Children from about eight years up, and the parents who buy for them, want a construction kit that becomes a moving animal, not a static model. This kit builds a remote-controlled robot tortoise: a domed white shell, a head with one large eye, and four legs that paddle whenever it travels. The child builds it by hand, drives it indoors on hard floors, takes it apart and reuses the pieces with other kits of the same 8 mm studless system. The hand-held 2.4 GHz remote already exists.

It sells at a middle price, so cost matters, but pieces must fit and last. The maker is a plastics toy firm with a toolroom, moulding and assembly halls. Its suppliers cover electronics, metal pressing and turning, rubber, printing, springs, wire and packaging.

| Need | Target or limit |
|---|---|
| Volume | 60,000 kits a year |
| Built size | at most 290 long, 225 wide, 130 mm high |
| Mass | at most 550 g |
| Speed on a hard floor | at least 0.2 m/s |
| Ramp | 5 degrees |
| Steering | turns on the spot |
| Supply | 3.7 V nominal, about 2.2 W in normal play |
| Play on one charge | 40 minutes |
| Recharge | within 2 hours, USB-C, 5 V |
| Handling | 30 N push or pull on any piece: it may come off but not break |
| System holes | 8 mm pitch; 4.9 mm bore, counterbored 6.2 × 0.8 mm at both ends |
| System beams and axles | beams 7.8 mm along the hole, 7.4 mm across; cross axles 4.75 mm across, ribs 1.8 mm |
| Safety | EN 71-1, EN IEC 62115 |

## Design

## What the floor and the child ask

I size the drive at the mass limit: 0.55 kg × 9.81 = 5.4 N. I expect about 40% of that on the tail, so 2.2 N there and 1.6 N on each front wheel. The ramp asks 5.4 × sin 5° = 0.47 N, or 3.6 N mm at each 31 mm front tyre. The hard cases are a 30 N hand on one front corner and on the tail wheel.

## Wheels carry it, legs paddle

| Choice | Result | Verdict |
|---|---|---|
| Walk on cranked legs, 8 mm crank | 2 × 16 mm a turn; at 200 rpm 0.11 m/s | too slow; both feet of a side land in one line, so it tips |
| Front wheels drive, legs geared to them | 97 mm a turn; at 200 rpm 0.32 m/s | chosen |
| Two fixed rubber wheels at the rear | see below | cannot turn |
| One swivel castor at the rear | follows the turn | chosen |
| One drive motor, one steering motor | steered wheels need a turning circle | rejected |
| One motor a side | turns on the spot, same parts twice | chosen |

Fixed rear tyres 168 mm behind the front axle would scrub with 2.2 × 0.8 = 1.8 N. Turning them takes about 300 N mm. With a 116 mm track that is 2.6 N at each front wheel, which grips with only 1.6 × 0.8 = 1.3 N.

The castor's 23 mm wheel trails its swivel by 16 mm. The swivel axle turns in two T beams 16 mm apart. A half bush bears the weight and keeps the fork 4 mm below the lower beam.

## Sixty to one in a closed module

A 130-size motor runs at 12,000 rpm and is rated at 1.2 N mm. One 9:33 stage and three of 13:33 give 60:1, so 200 rpm. At 0.9 a stage the output is 1.2 × 60 × 0.656 = 47 N mm. The driver's 1 A limit raises that to 88 N mm. I expect about 17 N mm to reach the wheel after friction in the open train, still to be tested; the ramp needs 3.6 N mm plus rolling drag.

The module is 55.8 × 72 × 40 mm. A carrier holds both motors crosswise, with the gears beside them, the cell above the gears and the board on top. The cell is 47 mm long; it lies crosswise too, with 2.8 mm free at each end. The two outputs share one axis. Blind pin holes on the 8 mm grid take the chassis rails.

## From the middle crank to the front wheel

Gears must land on the 8 mm grid. At module 1, 36 + 12 teeth give 24 mm centres; 16 + 16 and 8 + 24 both give 16 mm. Along each flank runs a row of 12, 36, 12, 36, 12 and 36 teeth, driven at the middle 36. From the front 12, a 16:16 pair and an 8:24 pair step down to the wheel. Overall this is 1:1, so the legs make one stroke a wheel turn.

The cross axle at the output twists at about 88 × 1.8 / 15 = 11 MPa at the current limit, against the roughly 35 MPa at which acetal yields in shear.

Each front wheel's axle runs in one hanger beam, with the tyre 18 mm outside the hanger's middle. That keeps the corner to one beam, but 30 N on one wheel bends the axle where the hanger's bore begins, behind the counterbore, with 30 × 14.9 = 447 N mm, about 65 MPa. This is close to acetal's yield. So all 5-module axles are moulded in glass-filled nylon, as the child can't tell them apart; it bears about 100 MPa even when moist, and its wear in the beams is to be tested.

## A leg bar that stays level

Three smooth pins, 8 mm off centre in the 36-tooth gears, carry a 15-hole bar with a leg at each end. The geared cranks turn in phase, so the bar circles without tilting. The pins have 0.2 mm play in the bar. A gear set one tooth wrong moves its pin by 1.4 mm, so the bar jams within a turn. At its foremost point the bar stays 1.9 mm behind the front shaft. The feet stay at least 16 mm above the floor.

## Shell, head and access

Eight curved panels form two tiers a side. The eye frame tilts by hand from −3 to 12 degrees and stays by pin friction. The charging socket points up through a gap behind the sloped roof panel; the button and lamp lie under the window of a roof frame.

## Materials and processes

At 60,000 kits a year, with many pieces repeated, moulding suits every plastic piece.

| Family | Material | Process and what it asks |
|---|---|---|
| Beams, frames, panels, cheeks, bushes, pulleys, case, carrier | ABS | injection moulding; 0.6° draft, holes narrowest at mid-length, pockets between holes |
| Pins, axles except the 5-module ones, 36-, 24- and 16-tooth gears, tail wheel, reducer wheels | acetal | injection moulding; gates sunk 0.55 mm beside running or seating faces |
| 12- and 8-tooth gears, motor pinions, belly fins | PA6 | injection moulding |
| 5-module axles | glass-filled nylon | injection moulding |
| Eye, lamp studs, light guide | PC | injection moulding |
| Tyres | TPE | moulded, stretched 2.5% into the groove |
| Control board | FR4 | two layers, all parts on top; chips reflow soldered, through-hole parts soldered afterwards |

Bought: motors, a 500 mAh pouch cell with protection and thermistor, tactile switch, USB-C receptacle, JST plugs and headers, 2 mm steel pins and 2.2 × 8 tapping screws.

## Wires, building and service

Seven 1 mm leads run inside the module: two to each motor and three to the cell. None shows outside.

The factory fits motors, gears, cell and board to the open carrier, plugs in the leads, then closes the case. The child pins rails and frames round the module, then adds the castor, each flank with its wheel drive and legs, the roof, and last the head. For a new cell, the module comes out and four screws open it.

## Check against the brief

| Target | Verdict |
|---|---|
| Size | met: 256 × 200 × 115 mm, of 290 × 225 × 130 mm |
| Mass | 418 g estimated, perhaps 475 g, of 550 g; to be weighed |
| Speed | 0.29 m/s at 0.3 A a motor, 0.25 at 3.2 V; if a motor's fuse has as much as 1 ohm, 0.26 and 0.22; to be tested |
| Ramp | enough torque on paper; to be tested |
| Turn on the spot | met on paper by separate drives and castor: even if the hard tail wheel slid sideways, at a friction of 0.3, it would ask 2.2 × 0.3 × 168 / 116 = 1.0 N of each front wheel, which grips with 1.3 N; to be tested |
| Supply, power | 3.7 V met; 2 × 0.3 A × 3.7 V = 2.2 W, and 0.07 W for the radio; to be tested |
| Play time | met on paper: 0.50 Ah / 0.62 A = 48 min; to be tested. A cell of 0.40 Ah would give 39 min and no reserve, and turns draw more than 0.3 A a motor |
| Recharge | the charger is set to 0.35 A: 0.50 / 0.35 = 1.4 h, which leaves 0.6 h for the final taper; 0.28 A would take 1.8 h and leave 0.2 h; to be tested |
| 30 N handling | missed on paper at the castor: 30 N along the fork at the wheel's hub bends the swivel axle with 30 × 24.9 = 747 N mm, about 109 MPa, where its nylon bears 100. It needs a stronger axle, such as steel. The crank axles under a pulled foot have to be worked out. The rest is to be tested, the front wheel axle first |
| System sizes | met by beams and axles; missed by blind and side holes, counterbored at one end. The round holes in the webs of the pulleys, 24- and 36-tooth gears lie off the grid without counterbores; at 4.9 mm they would take a pin, so they are 4 mm and none enters. May the blind and side holes stay, buyer? |
| Safety standards | missed: the outer gears are open, with up to 88 / 12 = 7.3 N at the 24-tooth gears' teeth. Guards must keep fingers and hair out of the meshes; their shape round the leg bars has to be worked out, within the 25 mm of width left. The rest is to be tested |
| Volume | moulding suits it; cavities and machine hours have to be worked out |
| Middle price | not shown: tools, pieces, bought parts and assembly must be costed before release |

Weak spots I accept:

- The 24-tooth gears clear the floor by 2.75 mm, and by a little under 2 mm once the wheel leans in its hole. Rugs will catch them.
- Three meshes separate the front crank and the wheel, so they turn opposite ways. Going forward, the feet sweep forward at the bottom of their circle.
- The two sides' legs drift out of step after a turn.
- Pins let go at roughly 25 N, an estimate. That allows dismantling, but hard play will shed pieces.

Acetal axles run directly in ABS holes; wear is untested. Pieces must last, so this stays open: if a life test wears the holes out, the bearing beams need another plastic.

The current limit and the temperature cut-off depend on firmware still to be tested. That I don't accept: if it fails, a blocked motor draws 1.7 A, so each motor also has a resettable fuse on the control board, which holds 0.5 A and trips at 1 A. With 1 ohm in the fuse, the blocked motor draws 3.7 / (2.2 + 1.0) = 1.2 A, enough to trip it, but at 3.2 V only 1.0 A, which leaves no margin. In a warm module the fuse holds less than 0.5 A, so long turns may open it. Its rating and resistance must be settled for both cases before release, then tested.

The model below doesn't have the gear guards or the stronger swivel axle yet. They hold up its release, and so does the buyer's answer on the blind and side holes.

design.py (build123d, millimetres) builds the pieces and their assembly, and ends with product, the parts list, where each made piece names the folder of its shop programs. Its other words: bodies: what moves as one, the first standing still; joins: how the copies of a body hold; joints: a tree, each at 0 in the pose drawn; loops: pins that close a linkage; couples: gears, screws, belts and cables; rolls: how it runs on the floor; cables: drawn only; order: each copy with the way it comes from, and how far; show: about six seconds of the product at work; along: threaded on before the wire is fixed; yearly: how many are made in a year; spec: the ratings, loads, sizes and flows of such a product; drives: what moves each axis. Part 1 of 2:

FILE: design.py
"""Brick-built remote-controlled tortoise robot on the 8 mm studless system. X runs across, Y backward, Z up."""

import math
from contextlib import contextmanager
from functools import cache

from build123d import *


# ---------------------------------------------------------------- the 8 mm studless system
M = 8  # hole pitch, one module
THICK = 7.8  # a beam along its holes
WIDE = 7.4  # a beam across its holes
HOLE = 4.9  # standard pin hole, at its waist
CBORE, CBORE_DEPTH = 6.2, 0.8
LAND = THICK - CBORE_DEPTH  # from a hole's mouth to the edge that a pin's lip catches behind
TUBE = 7.3  # the wall round a hole, between the pockets
POCKET_WIDE, POCKET_DEEP = 5, 3.2
EDGE = 0.3  # a beam's broken edge, which shows as the seam between two beams
DRAFT = 0.6
SLOPE = math.tan(math.radians(DRAFT))
BEND = math.degrees(math.atan2(4, 3))  # the 3-4-5 bend of the leg beams
WALL = 1.4  # panels and hoods
ROOT, FLOOR_ROOT = 0.7, 0.6  # the radius of an inside corner between two walls, and of one that runs round them on the floor

PIN_SHANK, PIN_BORE = 4.8, 3.1  # standard pin
PIN_TIGHT, PIN_FREE = 4.99, 4.7  # across the fingers of a friction pin and of a smooth pin
PIN_COLLAR, PIN_COLLAR_LONG = 6, 1.5
PIN_LIP, PIN_LIP_AT, PIN_CREST, PIN_END = 5.5, 7.1, 7.32, 7.85
PIN_SLOT, PIN_SLOT_LONG = 1.6, 6.5
AXLE, AXLE_RIB, AXLE_SHORT, AXLE_LEAD = 4.75, 1.8, 0.4, 0.6  # standard cross axle
AXLE_PLAY, AXLE_GRIP = 0.15, 0.09  # a cross bore clears the axle's flanks, and its crush ribs grip them
CRUSH_R, CRUSH_AT, CRUSH_HALF, CRUSH_BLIND = 0.35, 1.55, 1, 2.4
STOP_LONG = 0.7
GATE_SINK = 0.55  # a gate beside a running or seating face lies this far below it
HUB_GATE, AXLE_GATE = (1.7, 3), (0, 2)  # gate pockets in a hub's end and a socket's floor: how far off both axes, and how wide
BUSH_WAIST, BUSH_FLANGE = 6.6, 1.3
HALF_BUSH = THICK - M / 2  # the length of the standard half bush

# ---------------------------------------------------------------- gears and wheels
PRESSURE_ANGLE = 20
BACKLASH = 0.12  # off each tooth, in modules
CRANK_TEETH, IDLER_TEETH = 36, 12  # black double-bevel gears, module 1
TWIN_TEETH, PINION_TEETH, WHEEL_TEETH = 16, 8, 24  # grey spur gears, module 1
PINION_SHIFT = 0.25
SPUR_FACE, BEVEL_FACE, BEVEL_CROWN, BEVEL_DROP = 3.8, 7.4, 3, 1.9
IDLER_FACE, IDLER_HUB = 6.8, (6.6, 9.2)  # the hub is a flat cone, over which the leg bar slides
CRANK_RIM, GEAR_WEB, SPUR_WEB = 30, 1.3, 2.2
WEB_HOLE = 4  # the round holes in the webs lie off the grid, and so are too small for a pin
PULLEY_D, PULLEY_WIDE, PULLEY_RIM = 24, 3.8, 19.4
GROOVE_ROOT, GROOVE_FLOOR, GROOVE_MOUTH = 21.6, 1.2, 2.4
PULLEY_HOLES_AT = 7.2  # drawn in from one module to leave a wall under the groove
TYRE_D, TYRE_WIDE, TYRE_STRETCH = 31, 4.2, 0.025
TAIL_D, TAIL_RIM, TAIL_WEB = 23, 3.6, 2.2  # the hard tail wheel

# ---------------------------------------------------------------- shell and head
PANEL_HOLES = 11
PANEL_HALF = (PANEL_HOLES * M - 0.2) / 2
PANEL_TUBE, PANEL_R, PANEL_LEAVES = 7.6, 17.2, 22  # top tube, skin radius, angle at which the skin leaves the tube
PANEL_RAIL = (M, -2 * M)  # lower rail, outward and up from the top tube
PANEL_RIB = -4.3
PANEL_NOTCH_AT, PANEL_NOTCH_WIDE, PANEL_NOTCH_FLOOR = 3 * M, 7.6, -3.2
PANEL_POCKETS = ([(5.3, -4.6), (5.3, -12.2), (10.5, -12.2), (9.8, -8), (8.2, -4.6)], [(4.2, 0.2), (2.8, -3.1), (7.2, -3.1)])
LIP_ROOM, LIP_ROOM_LONG = 5.8, 1.1

HOOD_SIDE = [(-16.5, 0), (18, 0), (-2, 15), (-7, 15)]  # y, z
HOOD_FOOT, HOOD_RIDGE, HOOD_HIGH = 45.4, 40, 15
HOOD_NOTCH_WIDE, HOOD_NOTCH_BACK = 24.2, -8.6
HOOD_BAR_AT = 2 * M

DISPLAY_WIDE, DISPLAY_TILT, DISPLAY_FROM, DISPLAY_TO = 24, 50, 5.6, 22.6
DISPLAY_CROWN, DISPLAY_NAPE = (26, 13.8), (37, 7.1)  # y, z: the flap's outer face runs through these
DISPLAY_WALL, DISPLAY_BEND, DISPLAY_CORNER, DISPLAY_STEM = 1.8, 2.6, 1.2, 3
VISOR_RANGE = [-3, 12]  # the eye frame tilts by hand, between the beam behind the display and the dish
ELBOW_REACH, ELBOW_R, SLEEVE_D = 11.95, 8, 7.2
AXLE_SOCKET = 7.85  # elbow and sleeve take one module of a standard cross axle
ELBOW_CORE, ELBOW_CORE_OUT = (2.6, 1.7, 5.4), 0.4  # cored from behind: long, wide, deep
EYE_D, EYE_RING, EYE_NECK, EYE_BACK, EYE_FRONT = 24, 20.4, 5.7, 10.5, 11.8
STUD_D, STUD_HIGH, STUD_BORE = 4.8, 1.8, 2.7
LAMP_D, LAMP_HIGH = 7.6, 3.2

# The cheek's origin is its top rear pin hole.
CHEEK_R, CHEEK_OUT, CHEEK_WALL, CHEEK_EDGE, CHEEK_FOOT = 80, 4, 1.4, 0.55, -36
CHEEK_AXIS = (CHEEK_OUT - CHEEK_R, 0)  # the skin is curved about this upright
CHEEK_GUSSETS = (-8, -24)
CHEEK_HOLES = (0, -2 * M, -4 * M)
CHEEK_BOSS = (-M, -4 * M, -3 * M)
CHEEK_SIDE = [(THICK / 2, CHEEK_BOSS[2]), (THICK / 2, 14), (1.5, 18), (-1.5, 18), (-18, 4.5), (-33.6, -5.5), (-35.5, CHEEK_BOSS[2])]  # y, z
JAW_R, JAW_NOSE, JAW_HIGH, JAW_SOCKET = 3.6, 5.2, 6, 4.8  # its inner radius, and that with which the skin wraps round it
JAW_CORE = (3.6, 1.8, 4.2)  # wide, high, deep

# The belly fin's origin is the collar of its pin; X runs outward and Y up.
FIN_THICK, FIN_OUT, FIN_TOP, FIN_LOW, FIN_ROUND = 2.2, 9, 7.4, -4.2, 4.2
FIN_SLOPE = [(-7.2, FIN_LOW), (-5.5, -1.9), (-3.2, 0)]  # from the toe up to the collar

# ---------------------------------------------------------------- power module, origin between its two outputs
CASE_HALF, CASE_LONG, CASE_HIGH, CASE_MID, CASE_WALL, CASE_CORNER = 27.9, 72, 40, 8, 1.6, 4
CASE_TOP = CASE_MID + CASE_HIGH / 2
CASE_INSIDE = CASE_HALF - CASE_WALL
CASE_SIDE_HOLES = [(-4 * M, 0), (4 * M, 0), *((j * M, 3 * M) for j in (-3, -1, 1, 3))]  # y, z
CASE_TOP_HOLES = [(3 * M, -4 * M), (3 * M, 4 * M)]  # x, y
CASE_TUBE, CASE_RIM, CASE_LIP, CASE_LIP_PLAY = 7, 0.9, 0.8, 0.12
BLIND_WIDE, BLIND_DEEP = 8.2, 9.3  # the closed boss round each pin hole
LEAD, LEAD_SMALL = 0.6, 0.3  # lead-in chamfers
FINE = 0.5  # module of the reducer
FINE_MOTOR, FINE_SMALL, FINE_LARGE, FINE_SHIFT, STAGES = 9, 13, 33, 0.2, 4
FINE_CENTRES, MOTOR_CENTRES = FINE * (FINE_SMALL + FINE_LARGE) / 2, FINE * (FINE_MOTOR + FINE_LARGE) / 2
FINE_HUB, FINE_FACE, FINE_STEP, FINE_FIRST, FINE_FLOAT = 0.4, 2, 2.8, 8.3, 0.2
FINE_LONG = 2 * FINE_STEP - FINE_FLOAT
FINE_BORE, FINE_PINION_LONG = 2.12, 3
FINE_WEB = (5, 12.5)  # the recess in a wheel's web: inner and outer diameter
OUTPUT_AT = FINE_FIRST + (STAGES - 1) * FINE_STEP
OUTPUT_HUB, OUTPUT_FACE, OUTPUT_END, OUTPUT_SOCKET_FLOOR, OUTPUT_SHOULDER = 0.15, 2.7, 27.7, 20.1, 9.6
OUTPUT_PILOT = 3  # the output gear runs on so much of the centre pin
LAY_BOSS_AT, BEARING_AT = OUTPUT_AT + FINE_STEP, OUTPUT_AT + OUTPUT_HUB + OUTPUT_FACE + FINE_HUB + FINE_FLOAT
BEARING_BORE, BEARING_D = 7.6, 10.6
GEAR_PIN_D, GEAR_PIN_BOSS, LAY_PIN_LONG, CENTRE_PIN_LONG = 2, 4.4, 18, 14  # ISO 2338
LAY_PIN_AT, CENTRE_PIN_AT, PIN_VENT = 4.5, OUTPUT_AT + OUTPUT_PILOT - CENTRE_PIN_LONG, 1.4
GEAR_PIN_SEAT, GEAR_PIN_GRIP = 2.2, 0.08
MOTOR_RISE = 12  # the motor lies this many degrees above the lay pin
MOTOR_AT = (FINE_CENTRES + MOTOR_CENTRES * math.cos(math.radians(MOTOR_RISE)), MOTOR_CENTRES * math.sin(math.radians(MOTOR_RISE)))
MOTOR_FACE = 6.7
MOTOR_D, MOTOR_FLATS, MOTOR_LONG = 20.1, 15.1, 25  # standard 130-size can
MOTOR_NOSE, MOTOR_NOSE_LONG, MOTOR_TAIL, MOTOR_TAIL_LONG = 6.15, 1.7, 9.9, 2.3
SHAFT_D, SHAFT_OUT = 2, 5
KNURL_D, KNURL_RIDGES, KNURL_FROM, KNURL_LONG = 2.14, 12, 2.4, 2
MOTOR_PLAY, MOTOR_END_PLAY = 0.2, 0.3
TAIL_BOSS, TAIL_MOUTH = (-MOTOR_AT[0], MOTOR_AT[1]), MOTOR_LONG - MOTOR_FACE + MOTOR_END_PLAY + 0.2  # the case's seat for the other motor's tail
MOTOR_TABS = ((-2.5, 8), (2.5, 8))
PLATE, CARRIER_LONG = 1.6, 68
DECK_HALF, DECK_AT = 19, 10.4  # the deck roofs the gears, and bears the cell between the two motors
DECK_TOP = DECK_AT + WALL
BAY_LONG, BAY_HALF = 26, 13.5  # the cell's bay: between its two walls, and how far these reach
FENCE_HALF, FENCE_LOW, FENCE_TOP = 16, 2, 17  # the end walls that guide the case halves on and keep the leads off the seam
SCREWS = ((-10.5, -7), (24, 8.6))  # y, z
SCREW_D, SCREW_LONG, SCREW_PILOT, SCREW_CLEAR, SCREW_WELL, SCREW_BOSS = 2.2, 8, 1.8, 2.4, 4.6, 4.8
SCREW_JOINT, SCREW_SEAT = 23.5, 25
CELL_SIZE = (47, 25, 5)  # 502545 pouch with its protection board
CELL_LEADS_AT = -21
BOARD_WIDE, BOARD_LONG, BOARD_THICK, BOARD_AT, BOARD_CORNER = 44, 50, 1.2, 17.8, 1
BOARD_TOP = BOARD_AT + BOARD_THICK
BOARD_PLAY, BOARD_NOTCH, NOTCH_CORNER = 0.15, (2.2, 1.5), 0.5  # the notch in each end: wide, deep
BOARD_POST = (2.8, 2.4)  # the carrier's post in that notch: long, high
BUTTON_AT, BUTTON_D, BUTTON_FLANGE, BUTTON_STROKE, BUTTON_PLAY, BUTTON_SOCKET = 12, 6.4, 8.4, 0.25, 0.5, 0.7
SWITCH_SIZE, SWITCH_STEM, SWITCH_HIGH = (6, 6, 3.45), 3.5, 5  # PTS645 tactile switch
GUIDE_AT, GUIDE_D, GUIDE_COLLAR, GUIDE_FOOT = 21, 2.6, 4.2, BOARD_TOP + 1.8
USB_SIZE, USB_ROUND, USB_DEEP = (3.2, 8.9, 9.25), 1.2, 6.2  # upright USB-C receptacle, flush with the case's top
USB_AT, USB_PLAY = -18, 0.2  # under the opening in the roof, behind the hood
SOCKETS = {"right motor": (-11, 1, "Motor"), "cell": (-11, -1, "Cell"), "left motor": (11, -1, "Motor")}  # x, end of the board, kind
SOCKET_SIZE = {"Motor": (5.9, 7.6, 4.8), "Cell": (9.9, 11.5, 6.1)}  # JST PH with two poles, JST XH with three
PLUG_SIZE = {"Motor": (4.7, 6.9, 3.6), "Cell": (8.2, 7.5, 4.1)}
SOCKET_PITCH = {"Motor": 2, "Cell": 2.5}
PLUG_OUT, PLUG_GRIP = 2, 0.04
WIRE_D = 1  # AWG 26

CELL_VOLTS = 3.7
MOTOR_IDLE_AMPS, MOTOR_STALL_AMPS, DRIVER_AMPS = 0.15, 1.7, 1  # the last is the driver's current limit
MOTOR_RPM, MOTOR_STALL, MOTOR_RATED, STAGE_EFFICIENCY = 12000, 0.0041, 0.0012, 0.9  # torques in N m
MOTOR_PEAK = MOTOR_STALL * (DRIVER_AMPS - MOTOR_IDLE_AMPS) / (MOTOR_STALL_AMPS - MOTOR_IDLE_AMPS)
REDUCTION = FINE_LARGE / FINE_MOTOR * (FINE_LARGE / FINE_SMALL) ** (STAGES - 1)


# ================================================================ features that many pieces share
@cache
def pin_hole():
    """The standard counterbored pin hole along Z, drafted both ways from its waist."""
    land = THICK / 2 - CBORE_DEPTH
    half = [(HOLE / 2 + land * SLOPE, land), (CBORE / 2, land), (CBORE / 2 + SLOPE, land + 1), (0, land + 1)]
    with BuildPart() as hole:
        with BuildSketch(Plane.XZ):
            Polygon(*[(r, -z) for r, z in half[::-1]], (HOLE / 2, 0), *half, align=None)
        revolve(axis=Axis.Z)
    return hole.part


@cache
def side_hole():
    """A pin hole that one core forms: its mouth is at z = 0, and it ends where the pin's lip catches."""
    with BuildPart() as hole:
        with BuildSketch(Plane.XZ):
            Polygon((0, 0.5), (0, -LAND), (HOLE / 2, -LAND), (HOLE / 2 + (LAND - CBORE_DEPTH) * SLOPE, -CBORE_DEPTH),
                    (CBORE / 2, -CBORE_DEPTH), (CBORE / 2 + SLOPE, 0.5), align=None)
        revolve(axis=Axis.Z)
    return hole.part


@cache
def pockets():
    """The two waisted pockets between neighbouring holes, which lie half a module to each side along X."""
    with BuildPart() as pair:
        with BuildSketch(Plane.XY.offset(THICK / 2)):
            Rectangle(M / 2, POCKET_WIDE)
            with GridLocations(M, 0, 2, 1):
                Circle(TUBE / 2, mode=Mode.SUBTRACT)
        extrude(amount=-POCKET_DEEP, taper=DRAFT)
        mirror(about=Plane.XY)
    return pair.part


def cross(play=0):
    """The section of the standard cross axle, or of a bore that takes it."""
    with BuildSketch() as section:
        Rectangle(M, AXLE_RIB + play)
        Rectangle(AXLE_RIB + play, M)
        Circle(AXLE / 2 + play / 6, mode=Mode.INTERSECT)
    return section.sketch


@cache
def cross_socket(deep, ribs=CRUSH_BLIND):
    """A drafted cross bore along +Z from its floor, where eight short crush ribs grip the axle."""
    beside = AXLE_RIB - AXLE_GRIP + 2 * CRUSH_R
    with BuildPart() as socket:
        with BuildSketch():
            add(cross(AXLE_PLAY))
        extrude(amount=deep, taper=-DRAFT)
        with BuildSketch():
            for across, along in ((2 * CRUSH_AT, beside), (beside, 2 * CRUSH_AT)):
                with GridLocations(across, along, 2, 2):
                    Circle(CRUSH_R)
        extrude(amount=ribs, mode=Mode.SUBTRACT)
    return socket.part


@cache
def cross_bore():
    """A cross bore through one module along Z, with its crush ribs at the waist."""
    with BuildPart() as bore:
        add(cross_socket(M / 2, CRUSH_HALF))
        mirror(about=Plane.XY)
    return bore.part


def gate_pocket(at, d):
    """The dimple for a gate, under the face z = 0."""
    with BuildPart() as pocket:
        with BuildSketch():
            with Locations((at, at)):
                Circle(d / 2)
        extrude(amount=-GATE_SINK, taper=10)
    return pocket.part


def hub_bore():
    """The cross bore of a gear or wheel, and between two of its arms the gate's pocket in the hub's end."""
    with BuildPart() as bore:
        add(cross_bore())
        with Locations((0, 0, THICK / 2)):
            add(gate_pocket(*HUB_GATE))
    return bore.part


def lead_in(d, size):
    """The chamfer at the mouth of a bore that runs along +Z from z = 0."""
    with BuildPart() as cone:
        Cone(d / 2 + size, d / 2 - 0.1, size + 0.1, align=(Align.CENTER, Align.CENTER, Align.MIN))
    return cone.part


def inside_corners(part):
    """The edges at which two faces of a part meet in a hollow corner."""
    sides = {}
    for face in part.faces():
        for edge in face.edges():
            sides.setdefault(edge, []).append(face.normal_at(edge @ 0.5))
    return ShapeList(edge for edge, (one, *other) in sides.items()
                     if other and one.get_angle(other[0]) > 50 and part.is_inside(edge @ 0.5 + (one - other[0]) * 0.02))


def polar(radius, angle):
    return radius * math.cos(math.radians(angle)), radius * math.sin(math.radians(angle))


def teeth(count, module=1, shift=0):
    """The outline of an involute gear with a tooth on +X."""
    pitch = count * module / 2
    base = pitch * math.cos(math.radians(PRESSURE_ANGLE))
    tip, root = pitch + (1 + shift) * module, pitch - (1.25 - shift) * module

    def involute(radius):
        roll = math.acos(min(base / radius, 1))
        return math.degrees(math.tan(roll) - roll)

    thickness = module * (math.pi / 2 + 2 * shift * math.tan(math.radians(PRESSURE_ANGLE)) - BACKLASH)
    foot = math.degrees(thickness / 2 / pitch) + involute(pitch)
    start = max(base, root + 0.1 * module)
    flank = [(r, foot - involute(r)) for r in (start, (3 * start + 2 * tip) / 5, tip)]
    with BuildSketch() as outline:
        with BuildLine():
            for turn in (360 * k / count for k in range(count)):
                before, after = ([polar(r, turn + way * a) for r, a in flank] for way in (-1, 1))
                Line(polar(root, turn - foot), before[0])
                ThreePointArc(*before)
                Line(before[-1], after[-1])
                ThreePointArc(*after)
                Polyline(after[0], polar(root, turn + foot), polar(root, turn + 360 / count - foot))
        make_face()
    return outline.sketch


# ================================================================ beams, frames and connectors
@cache
def beam_blank(count):
    """One straight arm along X, with its edges broken."""
    with BuildPart() as blank:
        with BuildSketch():
            SlotCenterToCenter((count - 1) * M, WIDE)
        extrude(amount=THICK / 2, both=True, taper=DRAFT)
        levels = blank.edges().group_by(Axis.Z)
        chamfer(levels[0] + levels[-1], EDGE)
    return blank.part


def beam(*arms, keyed=()):
    """A studless beam with holes along Z. An arm is (start, angle, holes); the holes in keyed take a cross axle."""
    rows = [[Vector(*start) + Vector(*polar(k * M, angle)) for k in range(count)] for start, angle, count in arms]
    spots = list({(round(p.X, 3), round(p.Y, 3)): p for row in rows for p in row}.values())
    with BuildPart() as part:
        for row, (_, angle, count) in zip(rows, arms):
            with Locations(Location((row[0] + row[-1]) / 2, angle)):
                add(beam_blank(count))
        with Locations(*[Location((a + b) / 2, arm[1]) for row, arm in zip(rows, arms) for a, b in zip(row, row[1:])]):
            add(pockets(), mode=Mode.SUBTRACT)
        crosses = [Location(rows[arm][k], arms[arm][1]) for arm, k in keyed]
        with Locations(*[p for p in spots if all((p - c.position).length > 1 for c in crosses)]):
            add(pin_hole(), mode=Mode.SUBTRACT)
        if crosses:
            with Locations(*crosses):
                add(cross_bore(), mode=Mode.SUBTRACT)
    return part.part


def make_beam(holes):
    return beam(((0, 0), 0, holes))


def make_l_beam(long, short):
    return beam(((0, 0), 0, long), ((0, 0), 90, short))


def make_t_beam():
    return beam(((-M, 0), 0, 3), ((0, 0), 90, 3))


def make_bent_beam():
    return beam(((0, 0), 0, 4), ((0, 0), 180 - BEND, 4), keyed=((0, -1), (1, -1)))


def frame_side_holes():
    """The mouths of the frame's side holes, by the way they face."""
    out_x, out_y = 3 * M + THICK / 2, 2 * M + THICK / 2
    return {way: [Plane(origin=(way[0] * out_x, k * M, 0) if way[0] else (2 * k * M, way[1] * out_y, 0), z_dir=way) for k in (-1, 0, 1)]
            for way in ((1, 0, 0), (-1, 0, 0), (0, 1, 0), (0, -1, 0))}


def make_frame():
    """The open 5 x 7 frame, with holes in all three directions."""
    mouths = [mouth for row in frame_side_holes().values() for mouth in row]
    with BuildPart() as part:
        with BuildSketch():
            RectangleRounded(6 * M + THICK, 4 * M + THICK, THICK / 2)
        extrude(amount=THICK / 2, both=True, taper=DRAFT)
        # the window, with a channel behind each side hole for the pin's lip
        with BuildSketch():
            Rectangle(6 * M - THICK, 4 * M - THICK)
            with GridLocations(0, M, 1, 3):
                Rectangle(6 * M + THICK - 2 * LAND, CBORE - 0.4)
            with GridLocations(2 * M, 0, 3, 1):
                Rectangle(CBORE - 0.4, 4 * M + THICK - 2 * LAND)
        extrude(amount=THICK / 2, both=True, taper=-DRAFT, mode=Mode.SUBTRACT)
        with GridLocations(2 * M, 4 * M, 4, 2):
            add(pin_hole(), mode=Mode.SUBTRACT)
        with Locations(*mouths):
            add(side_hole(), mode=Mode.SUBTRACT)
    return part.part


def make_cross_block(keyed=False):
    """Two pin holes along Z and a third hole across them, which takes a pin or, keyed, a cross axle."""
    with BuildPart() as part:
        with BuildSketch():
            SlotCenterPoint((M * 0.625, 0), (0, 0), WIDE)
        extrude(amount=THICK / 2, both=True, taper=DRAFT)
        with BuildSketch(Plane.XZ):
            with Locations((2 * M, 0)):
                Circle(WIDE / 2)
        extrude(amount=THICK / 2, both=True)
        with Locations((M / 2, 0)):
            add(pockets(), mode=Mode.SUBTRACT)
        with Locations((0, 0), (M, 0)):
            add(pin_hole(), mode=Mode.SUBTRACT)
        with Locations(Location((2 * M, 0, 0), (90, 0, 0))):
            add(cross_bore() if keyed else pin_hole(), mode=Mode.SUBTRACT)
    return part.part


def make_eye_holder():
    """Two pin holes along Z, and over the first a third along X."""
    with BuildPart() as part:
        add(make_beam(2))
        with BuildSketch():
            SlotCenterPoint((0, M / 4), (0, 0), WIDE - 0.2)
        extrude(amount=THICK / 2 - 0.5, both=True, taper=DRAFT)
        with BuildSketch(Plane.YZ):
            with Locations((M, 0)):
                Circle(WIDE / 2)
        extrude(amount=THICK / 2, both=True)
        with Locations((0, 0), Location((0, M, 0), (0, 90, 0))):
            add(pin_hole(), mode=Mode.SUBTRACT)
    return part.part


def make_sleeve():
    """Angle connector: a pin hole, and square to it a sleeve with an axle socket."""
    with BuildPart() as part:
        with BuildSketch():
            Circle(WIDE / 2)
        extrude(amount=THICK / 2, both=True, taper=DRAFT)
        with BuildSketch(Plane.YZ):
            Circle(SLEEVE_D / 2)
        extrude(amount=ELBOW_REACH)
        add(pin_hole(), mode=Mode.SUBTRACT)
        with Locations(Plane.YZ.offset(ELBOW_REACH - AXLE_SOCKET)):
            add(cross_socket(AXLE_SOCKET), mode=Mode.SUBTRACT)
            add(gate_pocket(*AXLE_GATE), mode=Mode.SUBTRACT)
    return part.part


def elbow_pocket():
    with BuildPart() as pocket:
        with BuildSketch(Plane.XY.offset(WIDE / 2)):
            with Locations(Vector(ELBOW_R, ELBOW_R) - Vector(*polar(ELBOW_R + ELBOW_CORE_OUT, 45))):
                SlotOverall(*ELBOW_CORE[:2], rotation=45)
        extrude(amount=-ELBOW_CORE[2], taper=DRAFT)
    return pocket.part


def make_elbow():
    """A quarter bend with an axle socket in each end; its two axes meet at the origin."""
    ends = [Plane.YZ.offset(ELBOW_REACH), Plane.ZX.offset(ELBOW_REACH)]
    with BuildPart() as part:
        with BuildLine():
            FilletPolyline((ELBOW_REACH, 0), (0, 0), (0, ELBOW_REACH), radius=ELBOW_R)
        with BuildSketch(ends[0]):
            Circle(WIDE / 2)
        sweep()
        with Locations(*[end.offset(-AXLE_SOCKET) for end in ends]):
            add(cross_socket(AXLE_SOCKET), mode=Mode.SUBTRACT)
            add(gate_pocket(*AXLE_GATE), mode=Mode.SUBTRACT)
        add(elbow_pocket(), mode=Mode.SUBTRACT)
    return part.part


# ================================================================ pins, axles and bushes, along X
def pin_lip():
    """One finger's lip: a bead of the shank's size, which passes the hole when the finger bends in. A gentle ramp leads in, a steep one lets go."""
    r = PIN_FREE / 2
    with BuildPart() as lip:
        with BuildSketch():
            Polygon((PIN_LIP_AT, 0), (PIN_END, 0), (PIN_END, r - 0.33), (PIN_CREST + 0.1, r), (PIN_CREST, r), (PIN_LIP_AT, r - 0.3), align=None)
        revolve(axis=Axis.X)
    return lip.part


def pin_shank(modules, d, bore=PIN_BORE):
    """A hollow shank along +X that ends in two fingers. A friction pin's is oval, so that it springs in the hole."""
    more = (modules - 1) * M
    with BuildPart() as shank:
        with BuildSketch(Plane.YZ):
            SlotOverall(d, PIN_SHANK) if d > PIN_SHANK else Circle(d / 2)
        extrude(amount=more + PIN_CREST + 0.05)
        with Locations((more, 0)):
            with GridLocations(0, PIN_LIP - PIN_FREE, 1, 2):
                add(pin_lip())
        with BuildSketch(Plane.YZ.offset(modules * M)):
            Circle(bore / 2)
        extrude(amount=-modules * M, taper=DRAFT, mode=Mode.SUBTRACT)
        with BuildSketch():
            with Locations((modules * M, 0)):
                SlotOverall(2 * PIN_SLOT_LONG, PIN_SLOT)
            if more:
                with Locations((M / 2 + 0.5, 0)):
                    SlotOverall(PIN_SLOT_LONG - 0.5, PIN_SLOT)
        extrude(amount=M, both=True, mode=Mode.SUBTRACT)
    return shank.part


def collar_flat():
    """What is taken off a pin's collar on +Y, so that its gate clears the counterbore."""
    with BuildPart() as flat:
        with Locations((0, PIN_COLLAR / 2 - GATE_SINK)):
            Box(PIN_COLLAR_LONG, M, M, align=(Align.CENTER, Align.MIN, Align.CENTER))
    return flat.part


def make_pin(modules=2, d=PIN_TIGHT):
    """A slotted snap pin with its collar at the origin, one module toward -X and the rest toward +X."""
    with BuildPart() as part:
        with BuildSketch(Plane.YZ):
            Circle(PIN_COLLAR / 2)
            Circle(PIN_BORE / 2 + 0.2, mode=Mode.SUBTRACT)
        extrude(amount=PIN_COLLAR_LONG / 2, both=True)
        add(collar_flat(), mode=Mode.SUBTRACT)
        add(pin_shank(modules - 1, d))
        add(pin_shank(1, d), rotation=(0, 0, 180))
    return part.part


def make_axle(modules, stop=False):
    half, r = (modules * M - AXLE_SHORT) / 2, AXLE / 2
    with BuildPart() as part:
        with BuildSketch(Plane.YZ):
            add(cross())
        extrude(amount=half, both=True)
        # lead-in cones
        with BuildSketch():
            Polygon((-half, 0), (half, 0), (half, r - AXLE_LEAD), (half - 2 * AXLE_LEAD, r + AXLE_LEAD),
                    (2 * AXLE_LEAD - half, r + AXLE_LEAD), (-half, r - AXLE_LEAD), align=None)
        revolve(axis=Axis.X, mode=Mode.INTERSECT)
        if stop:
            with BuildSketch(Plane.YZ.offset(-half - 0.1)):
                Circle(PIN_COLLAR / 2)
            extrude(amount=STOP_LONG)
    return part.part


def make_axle_pin():
    """A friction pin toward -X and a cross axle toward +X, one module each."""
    with BuildPart() as part:
        add(make_axle(2))
        split(bisect_by=Plane.YZ)
        with BuildSketch(Plane.YZ):
            Circle(PIN_COLLAR / 2)
        extrude(amount=-PIN_COLLAR_LONG / 2)
        add(collar_flat(), mode=Mode.SUBTRACT)
        add(pin_shank(1, PIN_TIGHT), rotation=(0, 0, 180))
    return part.part


def make_bush(long=THICK):
    half = [(long / 2 - BUSH_FLANGE - 0.3, BUSH_WAIST / 2), (long / 2 - BUSH_FLANGE, WIDE / 2), (long / 2, WIDE / 2), (long / 2, 0)]
    with BuildPart() as part:
        with BuildSketch():
            Polygon(*[(-x, r) for x, r in half[::-1]], *half, align=None)
        revolve(axis=Axis.X)
        with Locations(Plane.YZ):
            add(cross_bore(), mode=Mode.SUBTRACT)
    return part.part


# ================================================================ gears and wheels, about Z
def bevel_gear(count, face=BEVEL_FACE):
    """The toothed blank of a double-bevel gear."""
    tip = count / 2 + 1
    half = [(tip + BEVEL_DROP / 2, BEVEL_CROWN / 2 - (face - BEVEL_CROWN) / 4), (tip - BEVEL_DROP, face / 2), (0, face / 2)]
    with BuildPart() as part:
        with BuildSketch():
            add(teeth(count))
        extrude(amount=THICK / 2, both=True)
        with BuildSketch(Plane.XZ):
            Polygon(*[(r, -z) for r, z in half[::-1]], *half, align=None)
        revolve(axis=Axis.Z, mode=Mode.INTERSECT)
    return part.part


def make_crank_gear():
    """36 teeth, with pin holes one module off centre on X and cross holes on Y."""
    with BuildPart() as part:
        add(bevel_gear(CRANK_TEETH))
        with BuildSketch(Plane.XY.offset(GEAR_WEB / 2)):
            Circle(CRANK_RIM / 2)
        recess = extrude(amount=THICK / 2, taper=-2 * DRAFT, mode=Mode.SUBTRACT)
        mirror(recess, Plane.XY, mode=Mode.SUBTRACT)
        for turn in (0, 90):
            with BuildSketch():
                SlotCenterToCenter(2 * M, WIDE, rotation=turn)
            extrude(amount=THICK / 2, both=True, taper=DRAFT)
        with PolarLocations(M / 2, 4):
            add(pockets(), mode=Mode.SUBTRACT)
        with PolarLocations(M, 2):
            add(pin_hole(), mode=Mode.SUBTRACT)
        with GridLocations(0, 2 * M, 1, 2):
            add(cross_bore(), mode=Mode.SUBTRACT)
        add(hub_bore(), mode=Mode.SUBTRACT)
        with BuildSketch():
            with PolarLocations(CRANK_RIM / 2 - M / 2, 4, start_angle=45):
                Circle(WEB_HOLE / 2)
        extrude(amount=THICK, both=True, mode=Mode.SUBTRACT)
    return part.part


def make_idler_gear():
    half = [(IDLER_HUB[1] / 2, IDLER_FACE / 2), (IDLER_HUB[0] / 2, THICK / 2), (0, THICK / 2)]
    with BuildPart() as part:
        add(bevel_gear(IDLER_TEETH, IDLER_FACE))
        with BuildSketch(Plane.XZ):
            Polygon(*[(r, -z) for r, z in half[::-1]], *half, align=None)
        revolve(axis=Axis.Z)
        add(hub_bore(), mode=Mode.SUBTRACT)
    return part.part


def make_spur_gear(count):
    """A grey spur gear with a hub one module long, and four holes where the web has room."""
    shift, hub, hole, hole_at = {PINION_TEETH: (PINION_SHIFT, 6.2, 0, 0), TWIN_TEETH: (0, 6.6, 2.1, 4.5), WHEEL_TEETH: (-PINION_SHIFT, WIDE, WEB_HOLE, 6.6)}[count]
    with BuildPart() as part:
        with BuildSketch():
            add(teeth(count, shift=shift))
            if hole:
                with PolarLocations(hole_at, 4, start_angle=45):
                    Circle(hole / 2, mode=Mode.SUBTRACT)
        extrude(amount=SPUR_FACE / 2, both=True)
        if hole:
            with BuildSketch(Plane.XY.offset(SPUR_WEB / 2), Plane.YX.offset(SPUR_WEB / 2)):
                Circle(hole_at + hole / 2 + 0.1)
            extrude(amount=SPUR_FACE / 2, mode=Mode.SUBTRACT)
        with BuildSketch():
            Circle(hub / 2)
        extrude(amount=THICK / 2, both=True, taper=DRAFT)
        add(hub_bore(), mode=Mode.SUBTRACT)
    return part.part


def make_pulley():
    side = PULLEY_WIDE / 2
    half = [(GROOVE_ROOT / 2, GROOVE_FLOOR / 2), (PULLEY_D / 2, GROOVE_MOUTH / 2), (PULLEY_D / 2, side), (PULLEY_RIM / 2 + 0.3, side),
            (PULLEY_RIM / 2, GEAR_WEB / 2), (WIDE / 2 + 0.3, GEAR_WEB / 2), (WIDE / 2, side), (0, side)]
    with BuildPart() as part:
        with BuildSketch(Plane.XZ):
            Polygon(*[(r, -z) for r, z in half[::-1]], *half, align=None)
        revolve(axis=Axis.Z)
        add(cross_bore(), mode=Mode.SUBTRACT)
        with BuildSketch():
            with PolarLocations(PULLEY_HOLES_AT, 6):
                Circle(WEB_HOLE / 2)
        extrude(amount=THICK, both=True, mode=Mode.SUBTRACT)
    return part.part


def make_tyre():
    """A round ring with a foot that is stretched into the pulley's groove."""
    root, shoulder = GROOVE_ROOT / 2 * (1 - TYRE_STRETCH), PULLEY_D / 2 + 0.05
    with BuildPart() as part:
        with BuildSketch(Plane.XZ):
            with Locations(((TYRE_D - TYRE_WIDE) / 2, 0)):
                Circle(TYRE_WIDE / 2)
            Rectangle(2 * shoulder, M, mode=Mode.SUBTRACT)
            Polygon((root, -GROOVE_FLOOR / 2), (shoulder, -GROOVE_MOUTH / 2), (shoulder, GROOVE_MOUTH / 2), (root, GROOVE_FLOOR / 2), align=None)
        revolve(axis=Axis.Z)
    return part.part


def make_tail_wheel():
    """The castor's hard wheel, with a round rim."""
    rim_at = (TAIL_D - TAIL_RIM) / 2
    half = [(rim_at, TAIL_WEB / 2), (WIDE / 2 + 0.5, TAIL_WEB / 2), (WIDE / 2, TAIL_WEB / 2 + 0.5), (WIDE / 2 - 0.05, THICK / 2), (0, THICK / 2)]
    with BuildPart() as part:
        with BuildSketch(Plane.XZ):
            Polygon(*[(r, -z) for r, z in half[::-1]], *half, align=None)
            with Locations((rim_at, 0)):
                Circle(TAIL_RIM / 2)
        revolve(axis=Axis.Z)
        add(hub_bore(), mode=Mode.SUBTRACT)
    return part.part


# ================================================================ shell and head
PANEL_SKIN_CENTRE = (PANEL_RAIL[0] + THICK / 2 - PANEL_R, PANEL_RAIL[1] + WIDE / 2)


@cache
def lip_relief():
    """A round-ended slot, open toward -Z, for the lip of a pin that lies along X."""
    with BuildPart() as slot:
        with BuildSketch(Plane.XY.offset(-M / 2)):
            Rectangle(LIP_ROOM_LONG + 0.15, LIP_ROOM + 0.1)
        extrude(amount=(M + LIP_ROOM) / 2, taper=DRAFT)
        fillet(slot.edges().filter_by(Axis.X).group_by(Axis.Z)[-1], LIP_ROOM / 2 - 0.1)
    return slot.part


def panel_hollow():
    """The room behind the panel's skin, and the reliefs for the lips of pins in its end holes."""
    top, bottom, end = PANEL_TUBE / 2 - 2, PANEL_RAIL[1] + M / 2, PANEL_HALF - LAND - LIP_ROOM_LONG
    with BuildPart() as room:
        with BuildSketch(Plane.XY.offset(-M / 2)):
            with Locations((0, (top + bottom) / 2)):
                Rectangle(2 * end - 2, top - bottom)
            with GridLocations(2 * PANEL_NOTCH_AT, 0, 2, 1):
                Rectangle(PANEL_NOTCH_WIDE + 2 * WALL, 2 * (WALL - PANEL_NOTCH_FLOOR), mode=Mode.SUBTRACT)
        extrude(amount=2 * M, taper=DRAFT)
        with BuildSketch(Plane.ZY):
            with Locations(PANEL_SKIN_CENTRE):
                Circle(PANEL_R - WALL)
        extrude(amount=PANEL_HALF, both=True, mode=Mode.INTERSECT)
        for out, up in ((0, 0), PANEL_RAIL):
            with Locations((0, up, out)):
                with GridLocations(2 * end + LIP_ROOM_LONG, 0, 2, 1):
                    add(lip_relief())
    return room.part


def panel_end_cores(way):
    """The two pin holes and two pockets in one end of the panel."""
    with BuildPart() as cores:
        with Locations(*[Plane(origin=(way * PANEL_HALF, up, out), z_dir=(way, 0, 0)) for out, up in ((0, 0), PANEL_RAIL)]):
            add(side_hole())
        with BuildSketch(Plane.ZY.offset(-way * PANEL_HALF)):
            for corners in PANEL_POCKETS:
                Polygon(*corners, align=None)
        extrude(amount=way * (LAND - 1), taper=DRAFT)
    return cores.part


def make_panel():
    """Curved 11 x 3 panel along X: Z points outward and Y up from its top tube."""
    r, (out, up) = PANEL_TUBE / 2, PANEL_RAIL
    inner, outer, low = out - THICK / 2, out + THICK / 2, up - WIDE / 2
    leave = polar(r, 90 - PANEL_LEAVES)
    with BuildPart() as part:
        with BuildSketch(Plane.ZY):
            with BuildLine():
                ThreePointArc(leave, (-r, 0), (0, -r))
                Polyline((0, -r), (inner, PANEL_RIB), (inner, low + 0.05), (out, low), (outer, low + 0.05), (outer, PANEL_SKIN_CENTRE[1]))
                RadiusArc(leave, (outer, PANEL_SKIN_CENTRE[1]), PANEL_R)
            make_face()
        extrude(amount=PANEL_HALF, both=True)
        with BuildSketch():
            with GridLocations(2 * PANEL_NOTCH_AT, 0, 2, 1):
                Circle(WIDE / 2)
        extrude(amount=-THICK / 2, taper=DRAFT)
        add(panel_hollow(), mode=Mode.SUBTRACT)
        # the two notches and their holes through the skin
        with BuildSketch(Plane.XY.offset(THICK / 2)):
            with Locations((-PANEL_NOTCH_AT, PANEL_NOTCH_FLOOR), (PANEL_NOTCH_AT, PANEL_NOTCH_FLOOR)):
                Rectangle(PANEL_NOTCH_WIDE, M, align=(Align.CENTER, Align.MIN))
        extrude(amount=M, taper=-DRAFT, mode=Mode.SUBTRACT)
        with GridLocations(2 * PANEL_NOTCH_AT, 0, 2, 1):
            add(pin_hole(), mode=Mode.SUBTRACT)
        # the lower rail
        with Locations((0, up, out)):
            with GridLocations(M, 0, PANEL_HOLES - 2, 1):
                add(pin_hole(), mode=Mode.SUBTRACT)
            with GridLocations(M, 0, PANEL_HOLES - 3, 1):
                add(pockets(), mode=Mode.SUBTRACT)
        for way in (1, -1):
            add(panel_end_cores(way), mode=Mode.SUBTRACT)
    return part.part


def hood_room():
    """What lies under the hood's skin, open at both sides."""
    with BuildPart() as room:
        with BuildSketch(Plane.YZ):
            Polygon(*HOOD_SIDE, align=None)
            offset(amount=-WALL, kind=Kind.INTERSECTION)
        extrude(amount=HOOD_FOOT, both=True)
        extrude(room.faces().sort_by(Axis.Z)[0], amount=2 * WALL)
    return room.part


def make_hood():
    """The sloped roof panel, notched in front for the short roof beam."""
    with BuildPart() as part:
        with BuildSketch(Plane.YZ):
            Polygon(*HOOD_SIDE, align=None)
        extrude(amount=HOOD_FOOT, both=True)
        with BuildSketch(Plane.XZ):
            Polygon((-HOOD_FOOT / 2, 0), (HOOD_FOOT / 2, 0), (HOOD_RIDGE / 2, HOOD_HIGH), (-HOOD_RIDGE / 2, HOOD_HIGH), align=None)
        extrude(amount=HOOD_FOOT, both=True, mode=Mode.INTERSECT)
        fillet(part.edges().filter_by(Axis.X).group_by(Axis.Z)[-1], WALL)
        with BuildPart(mode=Mode.SUBTRACT):
            add(hood_room())
            with BuildSketch(Plane.XY.offset(HOOD_HIGH)):
                with Locations((0, HOOD_NOTCH_BACK + WALL)):
                    Rectangle(HOOD_NOTCH_WIDE + 2 * WALL, 2 * M, align=(Align.CENTER, Align.MAX))
            extrude(amount=-HOOD_HIGH - 2 * WALL, taper=DRAFT, mode=Mode.SUBTRACT)
        with BuildSketch():
            with Locations((0, HOOD_NOTCH_BACK - 0.15)):
                Rectangle(HOOD_NOTCH_WIDE, 2 * M, align=(Align.CENTER, Align.MAX))
        extrude(amount=HOOD_HIGH, taper=-DRAFT, mode=Mode.SUBTRACT)
        with BuildSketch():
            with Locations((0, HOOD_BAR_AT)):
                SlotCenterToCenter(2 * M, WIDE + 0.1)
        extrude(amount=THICK, taper=DRAFT)
        with Locations((0, HOOD_BAR_AT, THICK / 2)):
            with GridLocations(M, 0, 3, 1):
                add(pin_hole(), mode=Mode.SUBTRACT)
    return part.part


def make_display():
    """One thin plate, bent from the tilted display into a curved flap, on a stem whose hub has a cross bore along X."""
    up, out = Vector(*polar(1, DISPLAY_TILT)), Vector(*polar(1, DISPLAY_TILT + 90))
    foot = out * WIDE / 2
    low, high = foot + up * DISPLAY_FROM, foot + up * DISPLAY_TO
    with BuildSketch() as side:
        with BuildLine() as face:
            Line(low, high)
            ThreePointArc(high, DISPLAY_CROWN, DISPLAY_NAPE)
            fillet(face.vertices().sort_by_distance(high)[0], DISPLAY_BEND)
            offset(amount=DISPLAY_WALL, side=Side.RIGHT)
        make_face()
        fillet(side.vertices().sort_by(Axis.X)[-2:], DISPLAY_WALL / 3)
    with BuildPart() as part:
        with BuildSketch(Plane.YZ):
            add(side.sketch)
        extrude(amount=DISPLAY_WIDE / 2, both=True, taper=DRAFT)
        fillet([part.edges().sort_by_distance((way * DISPLAY_WIDE / 2, *tuple(low - out * DISPLAY_WALL / 2)[:2]))[0] for way in (1, -1)], DISPLAY_CORNER)
        with BuildSketch(Plane.YZ):
            Circle(WIDE / 2)
            with Locations(Location(foot, DISPLAY_TILT)):
                Polygon((0, 0), (0, -DISPLAY_STEM), (DISPLAY_FROM + 1, -DISPLAY_STEM), (DISPLAY_FROM + M, -DISPLAY_WALL / 2), (DISPLAY_FROM + M, 0), align=None)
        extrude(amount=THICK / 2, both=True, taper=DRAFT)
        with Locations(Plane.YZ):
            add(cross_bore(), mode=Mode.SUBTRACT)
    return part.part


def cheek_circle(depth):
    """The plan of all that lies deeper than depth behind the right cheek's outer face."""
    with BuildSketch() as plan:
        with Locations(Location(CHEEK_AXIS, 180)):
            Circle(CHEEK_R - depth)
    return plan.sketch


def cheek_inside(depth):
    with BuildPart() as inside:
        with BuildSketch(Plane.XY.offset(-10 * M)):
            add(cheek_circle(depth))
        extrude(amount=20 * M)
    return inside.part


def cheek_mouths():
    """The mouths of the right cheek's pin holes, at its back."""
    return [Plane(origin=(0, THICK / 2, z), x_dir=(1, 0, 0), z_dir=(0, 1, 0)) for z in CHEEK_HOLES]


def jaw_socket():
    """The blind socket for a standard cross axle under the right cheek's jaw."""
    return Plane(origin=(*CHEEK_BOSS[:2], CHEEK_FOOT + JAW_SOCKET), z_dir=(0, 0, -1)) * cross_socket(JAW_SOCKET)


def cheek_skin():
    """The curved skin above the boss, with its top and front edge rounded."""
    with BuildPart() as skin:
        with BuildSketch(Plane.YZ) as side:
            Polygon(*CHEEK_SIDE, align=None)
            fillet([side.vertices().sort_by_distance(corner)[0] for corner in CHEEK_SIDE[2:-1]], 2)
        extrude(amount=2 * M, both=True)
        add(cheek_inside(CHEEK_WALL), mode=Mode.SUBTRACT)
        add(cheek_inside(0), mode=Mode.INTERSECT)
        rim = ShapeList(edge for face in skin.faces().sort_by(SortBy.AREA)[-2:] for edge in face.edges())
        fillet(rim.filter_by(lambda edge: edge.center().Y < THICK / 2 - 0.1 and edge.center().Z > CHEEK_BOSS[2] + 0.1), CHEEK_EDGE)
    return skin.part


def cheek_jaw():
    """The skin below the boss. It wraps round the jaw, its lower edge is rounded, and a notch parts the jaw's inner half from the boss."""
    x, y, z = CHEEK_BOSS
    inner, front = x - THICK / 2, y - JAW_R
    with BuildPart() as jaw:
        with BuildSketch(Plane.XY.offset(CHEEK_FOOT)) as plan:
            Polygon((inner, front), (M, front), (M, THICK / 2), (inner, THICK / 2), align=None)
            add(cheek_circle(CHEEK_WALL), mode=Mode.SUBTRACT)
            Polygon((inner, front), (M, front), (M, y + JAW_R + (M - inner) * 2 * SLOPE), (inner, y + JAW_R), align=None)
            add(cheek_circle(0), mode=Mode.INTERSECT)
            corners = plan.vertices().sort_by(Axis.X)
            fillet(corners[:2], JAW_R)
            fillet(plan.vertices().sort_by_distance(corners[2])[0], JAW_NOSE)
            fillet(plan.vertices().sort_by_distance(corners[3])[0], CHEEK_WALL)
        extrude(amount=z - CHEEK_FOOT)
        fillet(jaw.edges().group_by(Axis.Z)[0].sort_by(Axis.Y)[:-1], CHEEK_EDGE)
        with BuildSketch(Plane.YZ.offset(x - 1)):
            with Locations((y, CHEEK_FOOT + JAW_HIGH)):
                Rectangle(2 * M, M, align=(Align.CENTER, Align.MIN))
        extrude(amount=-M, taper=-DRAFT, mode=Mode.SUBTRACT)
        with BuildSketch(Plane.YZ.offset(x - 1)):  # the nose is cored from the notch
            with Locations((y + 0.6, CHEEK_FOOT + JAW_HIGH + 0.2 + JAW_CORE[1] / 2)):
                SlotOverall(*JAW_CORE[:2])
        extrude(amount=JAW_CORE[2], taper=2 * DRAFT, mode=Mode.SUBTRACT)
        add(jaw_socket(), mode=Mode.SUBTRACT)
    return jaw.part


def cheek_gusset():
    """A rib with rounded roots that follows the inside of the skin."""
    root = CHEEK_R - CHEEK_WALL + 0.03
    half = [(root - M, WALL / 2 - M * SLOPE), (root, WALL / 2), (root, 1.5 * WALL), (root + CHEEK_WALL / 3, 1.5 * WALL)]
    with BuildPart() as gusset:
        with BuildSketch(Plane.XZ.shift_origin((CHEEK_AXIS[0], 0, 0))) as section:
            Polygon(*[(r, -z) for r, z in half], *half[::-1], align=None)
            fillet(section.vertices().group_by(Axis.X)[1].sort_by(Axis.Y)[1:3], ROOT)
        revolve(axis=Axis((*CHEEK_AXIS, 0), (0, 0, 1)))
        with Locations((0, THICK / 2 - WALL / 2)):
            Box(M, 3 * M, M, align=(Align.MIN, Align.MAX, Align.CENTER), mode=Mode.INTERSECT)
    return gusset.part


def cheek_back():
    """Three lugs for pin holes along Y, and the flange between them."""
    with BuildPart() as back:
        for high in CHEEK_HOLES:
            with BuildSketch(Plane.YZ.offset(CHEEK_OUT)):
                with Locations(((THICK - LAND) / 2, high)):
                    Rectangle(LAND, WIDE + 0.1)
            extrude(amount=-CHEEK_OUT - WIDE / 2, taper=DRAFT)
        fillet(back.edges().filter_by(Axis.Y).group_by(Axis.X)[0], WIDE / 2 - 0.25)
        with BuildSketch(Plane.XY.offset(CHEEK_HOLES[-1])) as flange:
            with Locations((-0.5, THICK / 2 - 0.05)):
                Rectangle(M, 2 * WALL, align=(Align.MIN, Align.MAX))
            add(cheek_circle(CHEEK_WALL - 0.05), mode=Mode.SUBTRACT)
            with Locations((-0.5, THICK / 2 - 0.05)):
                Rectangle(M, WALL, align=(Align.MIN, Align.MAX))
            fillet(flange.vertices().sort_by_distance((CHEEK_OUT - CHEEK_WALL, THICK / 2 - WALL))[0], ROOT)
        extrude(amount=-CHEEK_HOLES[-1])
        add(cheek_inside(CHEEK_WALL / 2), mode=Mode.INTERSECT)
    return back.part


def make_right_cheek():
    x, y, z = CHEEK_BOSS
    with BuildPart() as part:
        add(cheek_skin())
        add(cheek_jaw())
        add(cheek_back())
        with Locations(*[(0, 0, high) for high in CHEEK_GUSSETS]):
            add(cheek_gusset())
        with BuildPart():  # the boss beside the eye
            with BuildSketch(Plane.YZ.offset(x - THICK / 2)):
                with Locations((y, z)):
                    Circle(WIDE / 2)
            extrude(amount=2 * M, taper=-DRAFT)
            add(cheek_inside(-0.1), mode=Mode.INTERSECT)
        with Locations(Location(CHEEK_BOSS, (0, 90, 0))):
            add(pin_hole(), mode=Mode.SUBTRACT)
        with BuildSketch(Plane.YZ.offset(x + THICK / 2 - CBORE_DEPTH)):
            with Locations((y, z)):
                Circle(CBORE / 2 + 0.03)
        extrude(amount=M / 2, taper=-DRAFT, mode=Mode.SUBTRACT)
        with Locations(*cheek_mouths()):
            add(side_hole(), mode=Mode.SUBTRACT)
            with Locations(Plane(origin=(0, 0, -LAND - LIP_ROOM_LONG / 2), x_dir=(0, 0, 1), z_dir=(1, 0, 0))):
                add(lip_relief(), mode=Mode.SUBTRACT)
    return part.part


def make_left_cheek():
    with BuildPart() as part:
        add(mirror(make_right_cheek(), Plane.YZ, mode=Mode.PRIVATE))
    return part.part


def make_fin():
    """The belly fin: a thin blade on a friction pin along Y, with a sloped toe inward and a round shoulder outward."""
    beside = WIDE / 2 + 0.4  # the shoulder rises beside the block that carries the fin
    with BuildPart() as part:
        with BuildSketch() as blade:
            with BuildLine():
                ThreePointArc(*FIN_SLOPE)
                Polyline(FIN_SLOPE[-1], (beside, 0), (beside, FIN_TOP), (FIN_OUT, FIN_TOP), (FIN_OUT, FIN_LOW), FIN_SLOPE[0])
            make_face()
            fillet(blade.vertices().group_by(Axis.X)[-1], FIN_ROUND)
            fillet(blade.vertices().sort_by(Axis.X)[0], 0.4)
        extrude(amount=FIN_THICK / 2, both=True)
        with BuildSketch(Plane.XZ.offset(PIN_COLLAR_LONG / 2)):
            Circle(PIN_COLLAR / 2)
        extrude(amount=-PIN_COLLAR_LONG)
        with BuildSketch(Plane.XZ):
            Circle(PIN_BORE / 2 + 0.2)
        extrude(amount=-PIN_COLLAR_LONG / 2, mode=Mode.SUBTRACT)
        add(pin_shank(1, PIN_TIGHT), rotation=(0, 0, 90))
    return part.part


def make_eye():
    """A dish with its hollow side toward +Z, on a neck with a standard pin hole."""
    neck = WIDE / 2
    with BuildPart() as part:
        with BuildSketch(Plane.XZ):
            Polygon((0, 0), (neck, 0), (neck + 0.1, EYE_NECK), (EYE_D / 2, EYE_BACK), (EYE_D / 2 - 0.05, EYE_FRONT), (EYE_RING / 2 + 0.2, EYE_FRONT),
                    (EYE_RING / 2, EYE_BACK + 0.4), (neck + 0.2, EYE_NECK + 1.5), (neck, THICK), (0, THICK), align=None)
        revolve(axis=Axis.Z)
        with Locations((0, 0, THICK / 2)):
            add(pin_hole(), mode=Mode.SUBTRACT)
    return part.part

def make_lamp():
    """A disc with a hollow stud toward +X, on the slotted shank of a snap pin."""
    top = LAMP_HIGH + STUD_HIGH
    with BuildPart() as part:
        with BuildSketch():
            Polygon((0, STUD_BORE / 2 - top * SLOPE), (0, LAMP_D / 2), (LAMP_HIGH, LAMP_D / 2), (LAMP_HIGH, STUD_D / 2), (top, STUD_D / 2),
                    (top, STUD_BORE / 2), align=None)
        revolve(axis=Axis.X)
        add(pin_shank(1, PIN_TIGHT, STUD_BORE), rotation=(0, 0, 180))
    return part.part


# ================================================================ power module
def motor_section(more=0):
    with BuildSketch() as section:
        Circle(MOTOR_D / 2 + more)
        Rectangle(MOTOR_FLATS + 2 * more, 2 * MOTOR_D, mode=Mode.INTERSECT)
    return section.sketch


def case_section(inset=0):
    with BuildSketch() as section:
        with Locations((0, CASE_MID)):
            RectangleRounded(CASE_LONG - 2 * inset, CASE_HIGH - 2 * inset, CASE_CORNER - inset)
    return section.sketch


def case_top_mouths():
    return [Plane(origin=(x, y, CASE_TOP - 0.1)) for x, y in CASE_TOP_HOLES]


def case_reliefs():
    """The slots for the pins' lips, by the way they open: each comes from outside, so that no pin hole leads into the case."""
    deep = LAND + LIP_ROOM_LONG / 2
    slots = {(0, 0, 1): [Plane(origin=(CASE_HALF - deep, y, z), x_dir=(1, 0, 0), z_dir=(0, 0, -1)) for y, z in CASE_SIDE_HOLES if z]}
    for end in (-1, 1):
        slots[0, end, 0] = [
            *(Plane(origin=(CASE_HALF - deep, y, z), x_dir=(1, 0, 0), z_dir=(0, -end, 0)) for y, z in CASE_SIDE_HOLES if not z and y * end > 0),
            *(Plane(origin=mouth.origin - (0, 0, deep), x_dir=(0, 0, 1), z_dir=(0, -end, 0)) for mouth in case_top_mouths() if mouth.origin.Y * end > 0)]
    return slots


def case_openings(back):
    """The half openings on the seam for the button, the light guide and the charging socket."""
    with BuildPart() as openings:
        with BuildSketch(Plane.XY.offset(CASE_TOP + 1)):
            for y, d in ((BUTTON_AT, BUTTON_D + 0.4), (GUIDE_AT, GUIDE_D + 0.2)):
                with Locations((0, back * y)):
                    Circle(d / 2)
                    Rectangle(M, d, align=(Align.MAX, Align.CENTER))
            with Locations((0, back * USB_AT)):
                RectangleRounded(USB_SIZE[0] + 2 * USB_PLAY, USB_SIZE[1] + 2 * USB_PLAY, USB_ROUND + USB_PLAY)
                Rectangle(M, USB_SIZE[1] + 2 * USB_PLAY, align=(Align.MAX, Align.CENTER))
        extrude(amount=-1 - 2 * CASE_WALL)
    return openings.part


def blind_bosses():
    """The closed bosses round the pin holes. The upper four ride over the board's edge on their chamfers and hold it down."""
    wall, tip = Plane.YZ.offset(CASE_INSIDE), CASE_HALF - BLIND_DEEP
    with BuildPart() as bosses:
        with BuildSketch(wall):
            for y, z in CASE_SIDE_HOLES:
                nose = (y, BOARD_TOP + BOARD_PLAY + BLIND_WIDE / 2) if z else (y, z)
                with Locations(Location(nose, 90 if z else 0 if y > 0 else 180)):
                    SlotCenterPoint((M / 2, 0), (0, 0), BLIND_WIDE)
        extrude(amount=tip - CASE_INSIDE, taper=DRAFT)
        chamfer(bosses.edges().group_by(Axis.X)[0], LEAD)
        for x, y in CASE_TOP_HOLES:
            with BuildSketch(wall):
                with Locations((y + math.copysign(1, y), CASE_TOP - 0.1 - BLIND_DEEP)):
                    Rectangle(BLIND_WIDE + 2.6, BLIND_DEEP, align=(Align.CENTER, Align.MIN))
            extrude(amount=x - BLIND_WIDE / 2 - CASE_INSIDE, taper=DRAFT)
        with BuildSketch(Plane.YZ):
            add(case_section(CASE_WALL / 2))
        extrude(amount=CASE_HALF, mode=Mode.INTERSECT)
    return bosses.part


@cache
def case_shell():
    """The tub of a case half with its bosses for the pin holes, the screws, the output bearing, the lay pin and the motor's tail."""
    floor = Plane.YZ.offset(CASE_INSIDE)
    with BuildPart() as shell:
        with BuildSketch(Plane.YZ):
            add(case_section())
        extrude(amount=CASE_HALF, taper=DRAFT)
        with BuildSketch(Plane.YZ):
            add(case_section(CASE_WALL))
        extrude(amount=CASE_INSIDE, taper=DRAFT, mode=Mode.SUBTRACT)
        add(blind_bosses())
        with BuildSketch(floor):
            with Locations(*SCREWS):
                Circle(CASE_TUBE / 2)
            with Locations(SCREWS[0]):  # the lower one is joined to the wall
                Rectangle(CASE_TUBE, (CASE_TUBE + CASE_WALL) / 2, align=(Align.CENTER, Align.MAX))
        extrude(amount=SCREW_JOINT - CASE_INSIDE, taper=DRAFT)
        fillet(inside_corners(shell.part).filter_by(lambda edge: edge.center().X < CASE_INSIDE - 0.1), ROOT)
        for spot, d, tip in (((0, 0), BEARING_D, BEARING_AT), ((FINE_CENTRES, 0), GEAR_PIN_BOSS, LAY_BOSS_AT), (TAIL_BOSS, MOTOR_TAIL + 3, TAIL_MOUTH)):
            with BuildSketch(floor):
                with Locations(spot):
                    Circle(d / 2)
            extrude(amount=tip - CASE_INSIDE, taper=DRAFT)
        with BuildSketch(floor):  # a web from the tail's boss to the pin boss beside it
            with Locations((Vector(TAIL_BOSS) + Vector(CASE_SIDE_HOLES[0])) / 2):
                Rectangle(M, 3 * WALL, rotation=MOTOR_RISE)
        extrude(amount=TAIL_MOUTH + LEAD_SMALL - CASE_INSIDE, taper=DRAFT)
        fillet(inside_corners(shell.part).group_by(Axis.X)[-1], FLOOR_ROOT)
    return shell.part


def make_case_half(back):
    """The half on +X. back is the way along Y in which the button lies: 1 in the right half, -1 in the left, which is turned round."""
    lay, lay_end = (FINE_CENTRES, 0), LAY_PIN_AT + LAY_PIN_LONG + 0.6
    tail_at = MOTOR_LONG + MOTOR_TAIL_LONG - MOTOR_FACE + MOTOR_END_PLAY
    with BuildPart() as part:
        add(case_shell())
        # tongue on the right half, rebate with a lead-in in the left
        with BuildSketch(Plane.YZ):
            add(case_section(CASE_RIM + (CASE_LIP_PLAY if back > 0 else 0)))
            if back > 0:
                add(case_section(CASE_WALL), mode=Mode.SUBTRACT)
        extrude(amount=-CASE_LIP if back > 0 else CASE_LIP + 0.1, mode=Mode.ADD if back > 0 else Mode.SUBTRACT)
        if back < 0:
            with BuildSketch(Plane.YZ):
                add(case_section(CASE_RIM - LEAD_SMALL))
            extrude(amount=LEAD_SMALL + 0.1, taper=45, mode=Mode.SUBTRACT)
        # the blind pin holes
        with Locations(*[Plane(origin=(CASE_HALF, y, z), z_dir=(1, 0, 0)) for y, z in CASE_SIDE_HOLES], *case_top_mouths()):
            add(side_hole(), mode=Mode.SUBTRACT)
        with Locations(*[slot for row in case_reliefs().values() for slot in row]):
            add(lip_relief(), mode=Mode.SUBTRACT)
        # bores, with a lead-in where a part enters as the half goes on
        for spots, d, start, end, lead in (([(0, 0)], BEARING_BORE + 0.15, BEARING_AT, CASE_HALF, LEAD_SMALL),
                                           ([lay], GEAR_PIN_D + 0.1, LAY_BOSS_AT, lay_end, LEAD), ([lay], PIN_VENT, lay_end, CASE_INSIDE, 0),
                                           (SCREWS, SCREW_WELL, CASE_HALF, SCREW_SEAT, 0), (SCREWS, SCREW_CLEAR, SCREW_SEAT, SCREW_JOINT, 0),
                                           ([TAIL_BOSS], MOTOR_TAIL + MOTOR_PLAY, TAIL_MOUTH, tail_at, LEAD), ([TAIL_BOSS], MOTOR_TAIL - 1.6, tail_at, CASE_INSIDE, 0)):
            with BuildSketch(Plane.YZ.offset(start)):
                with Locations(*spots):
                    Circle(d / 2)
            extrude(amount=end - start, taper=DRAFT, mode=Mode.SUBTRACT)
            if lead:
                with Locations(Plane(origin=(start, *spots[0]), z_dir=(1, 0, 0))):
                    add(lead_in(d, lead), mode=Mode.SUBTRACT)
        add(case_openings(back), mode=Mode.SUBTRACT)
    return part.part
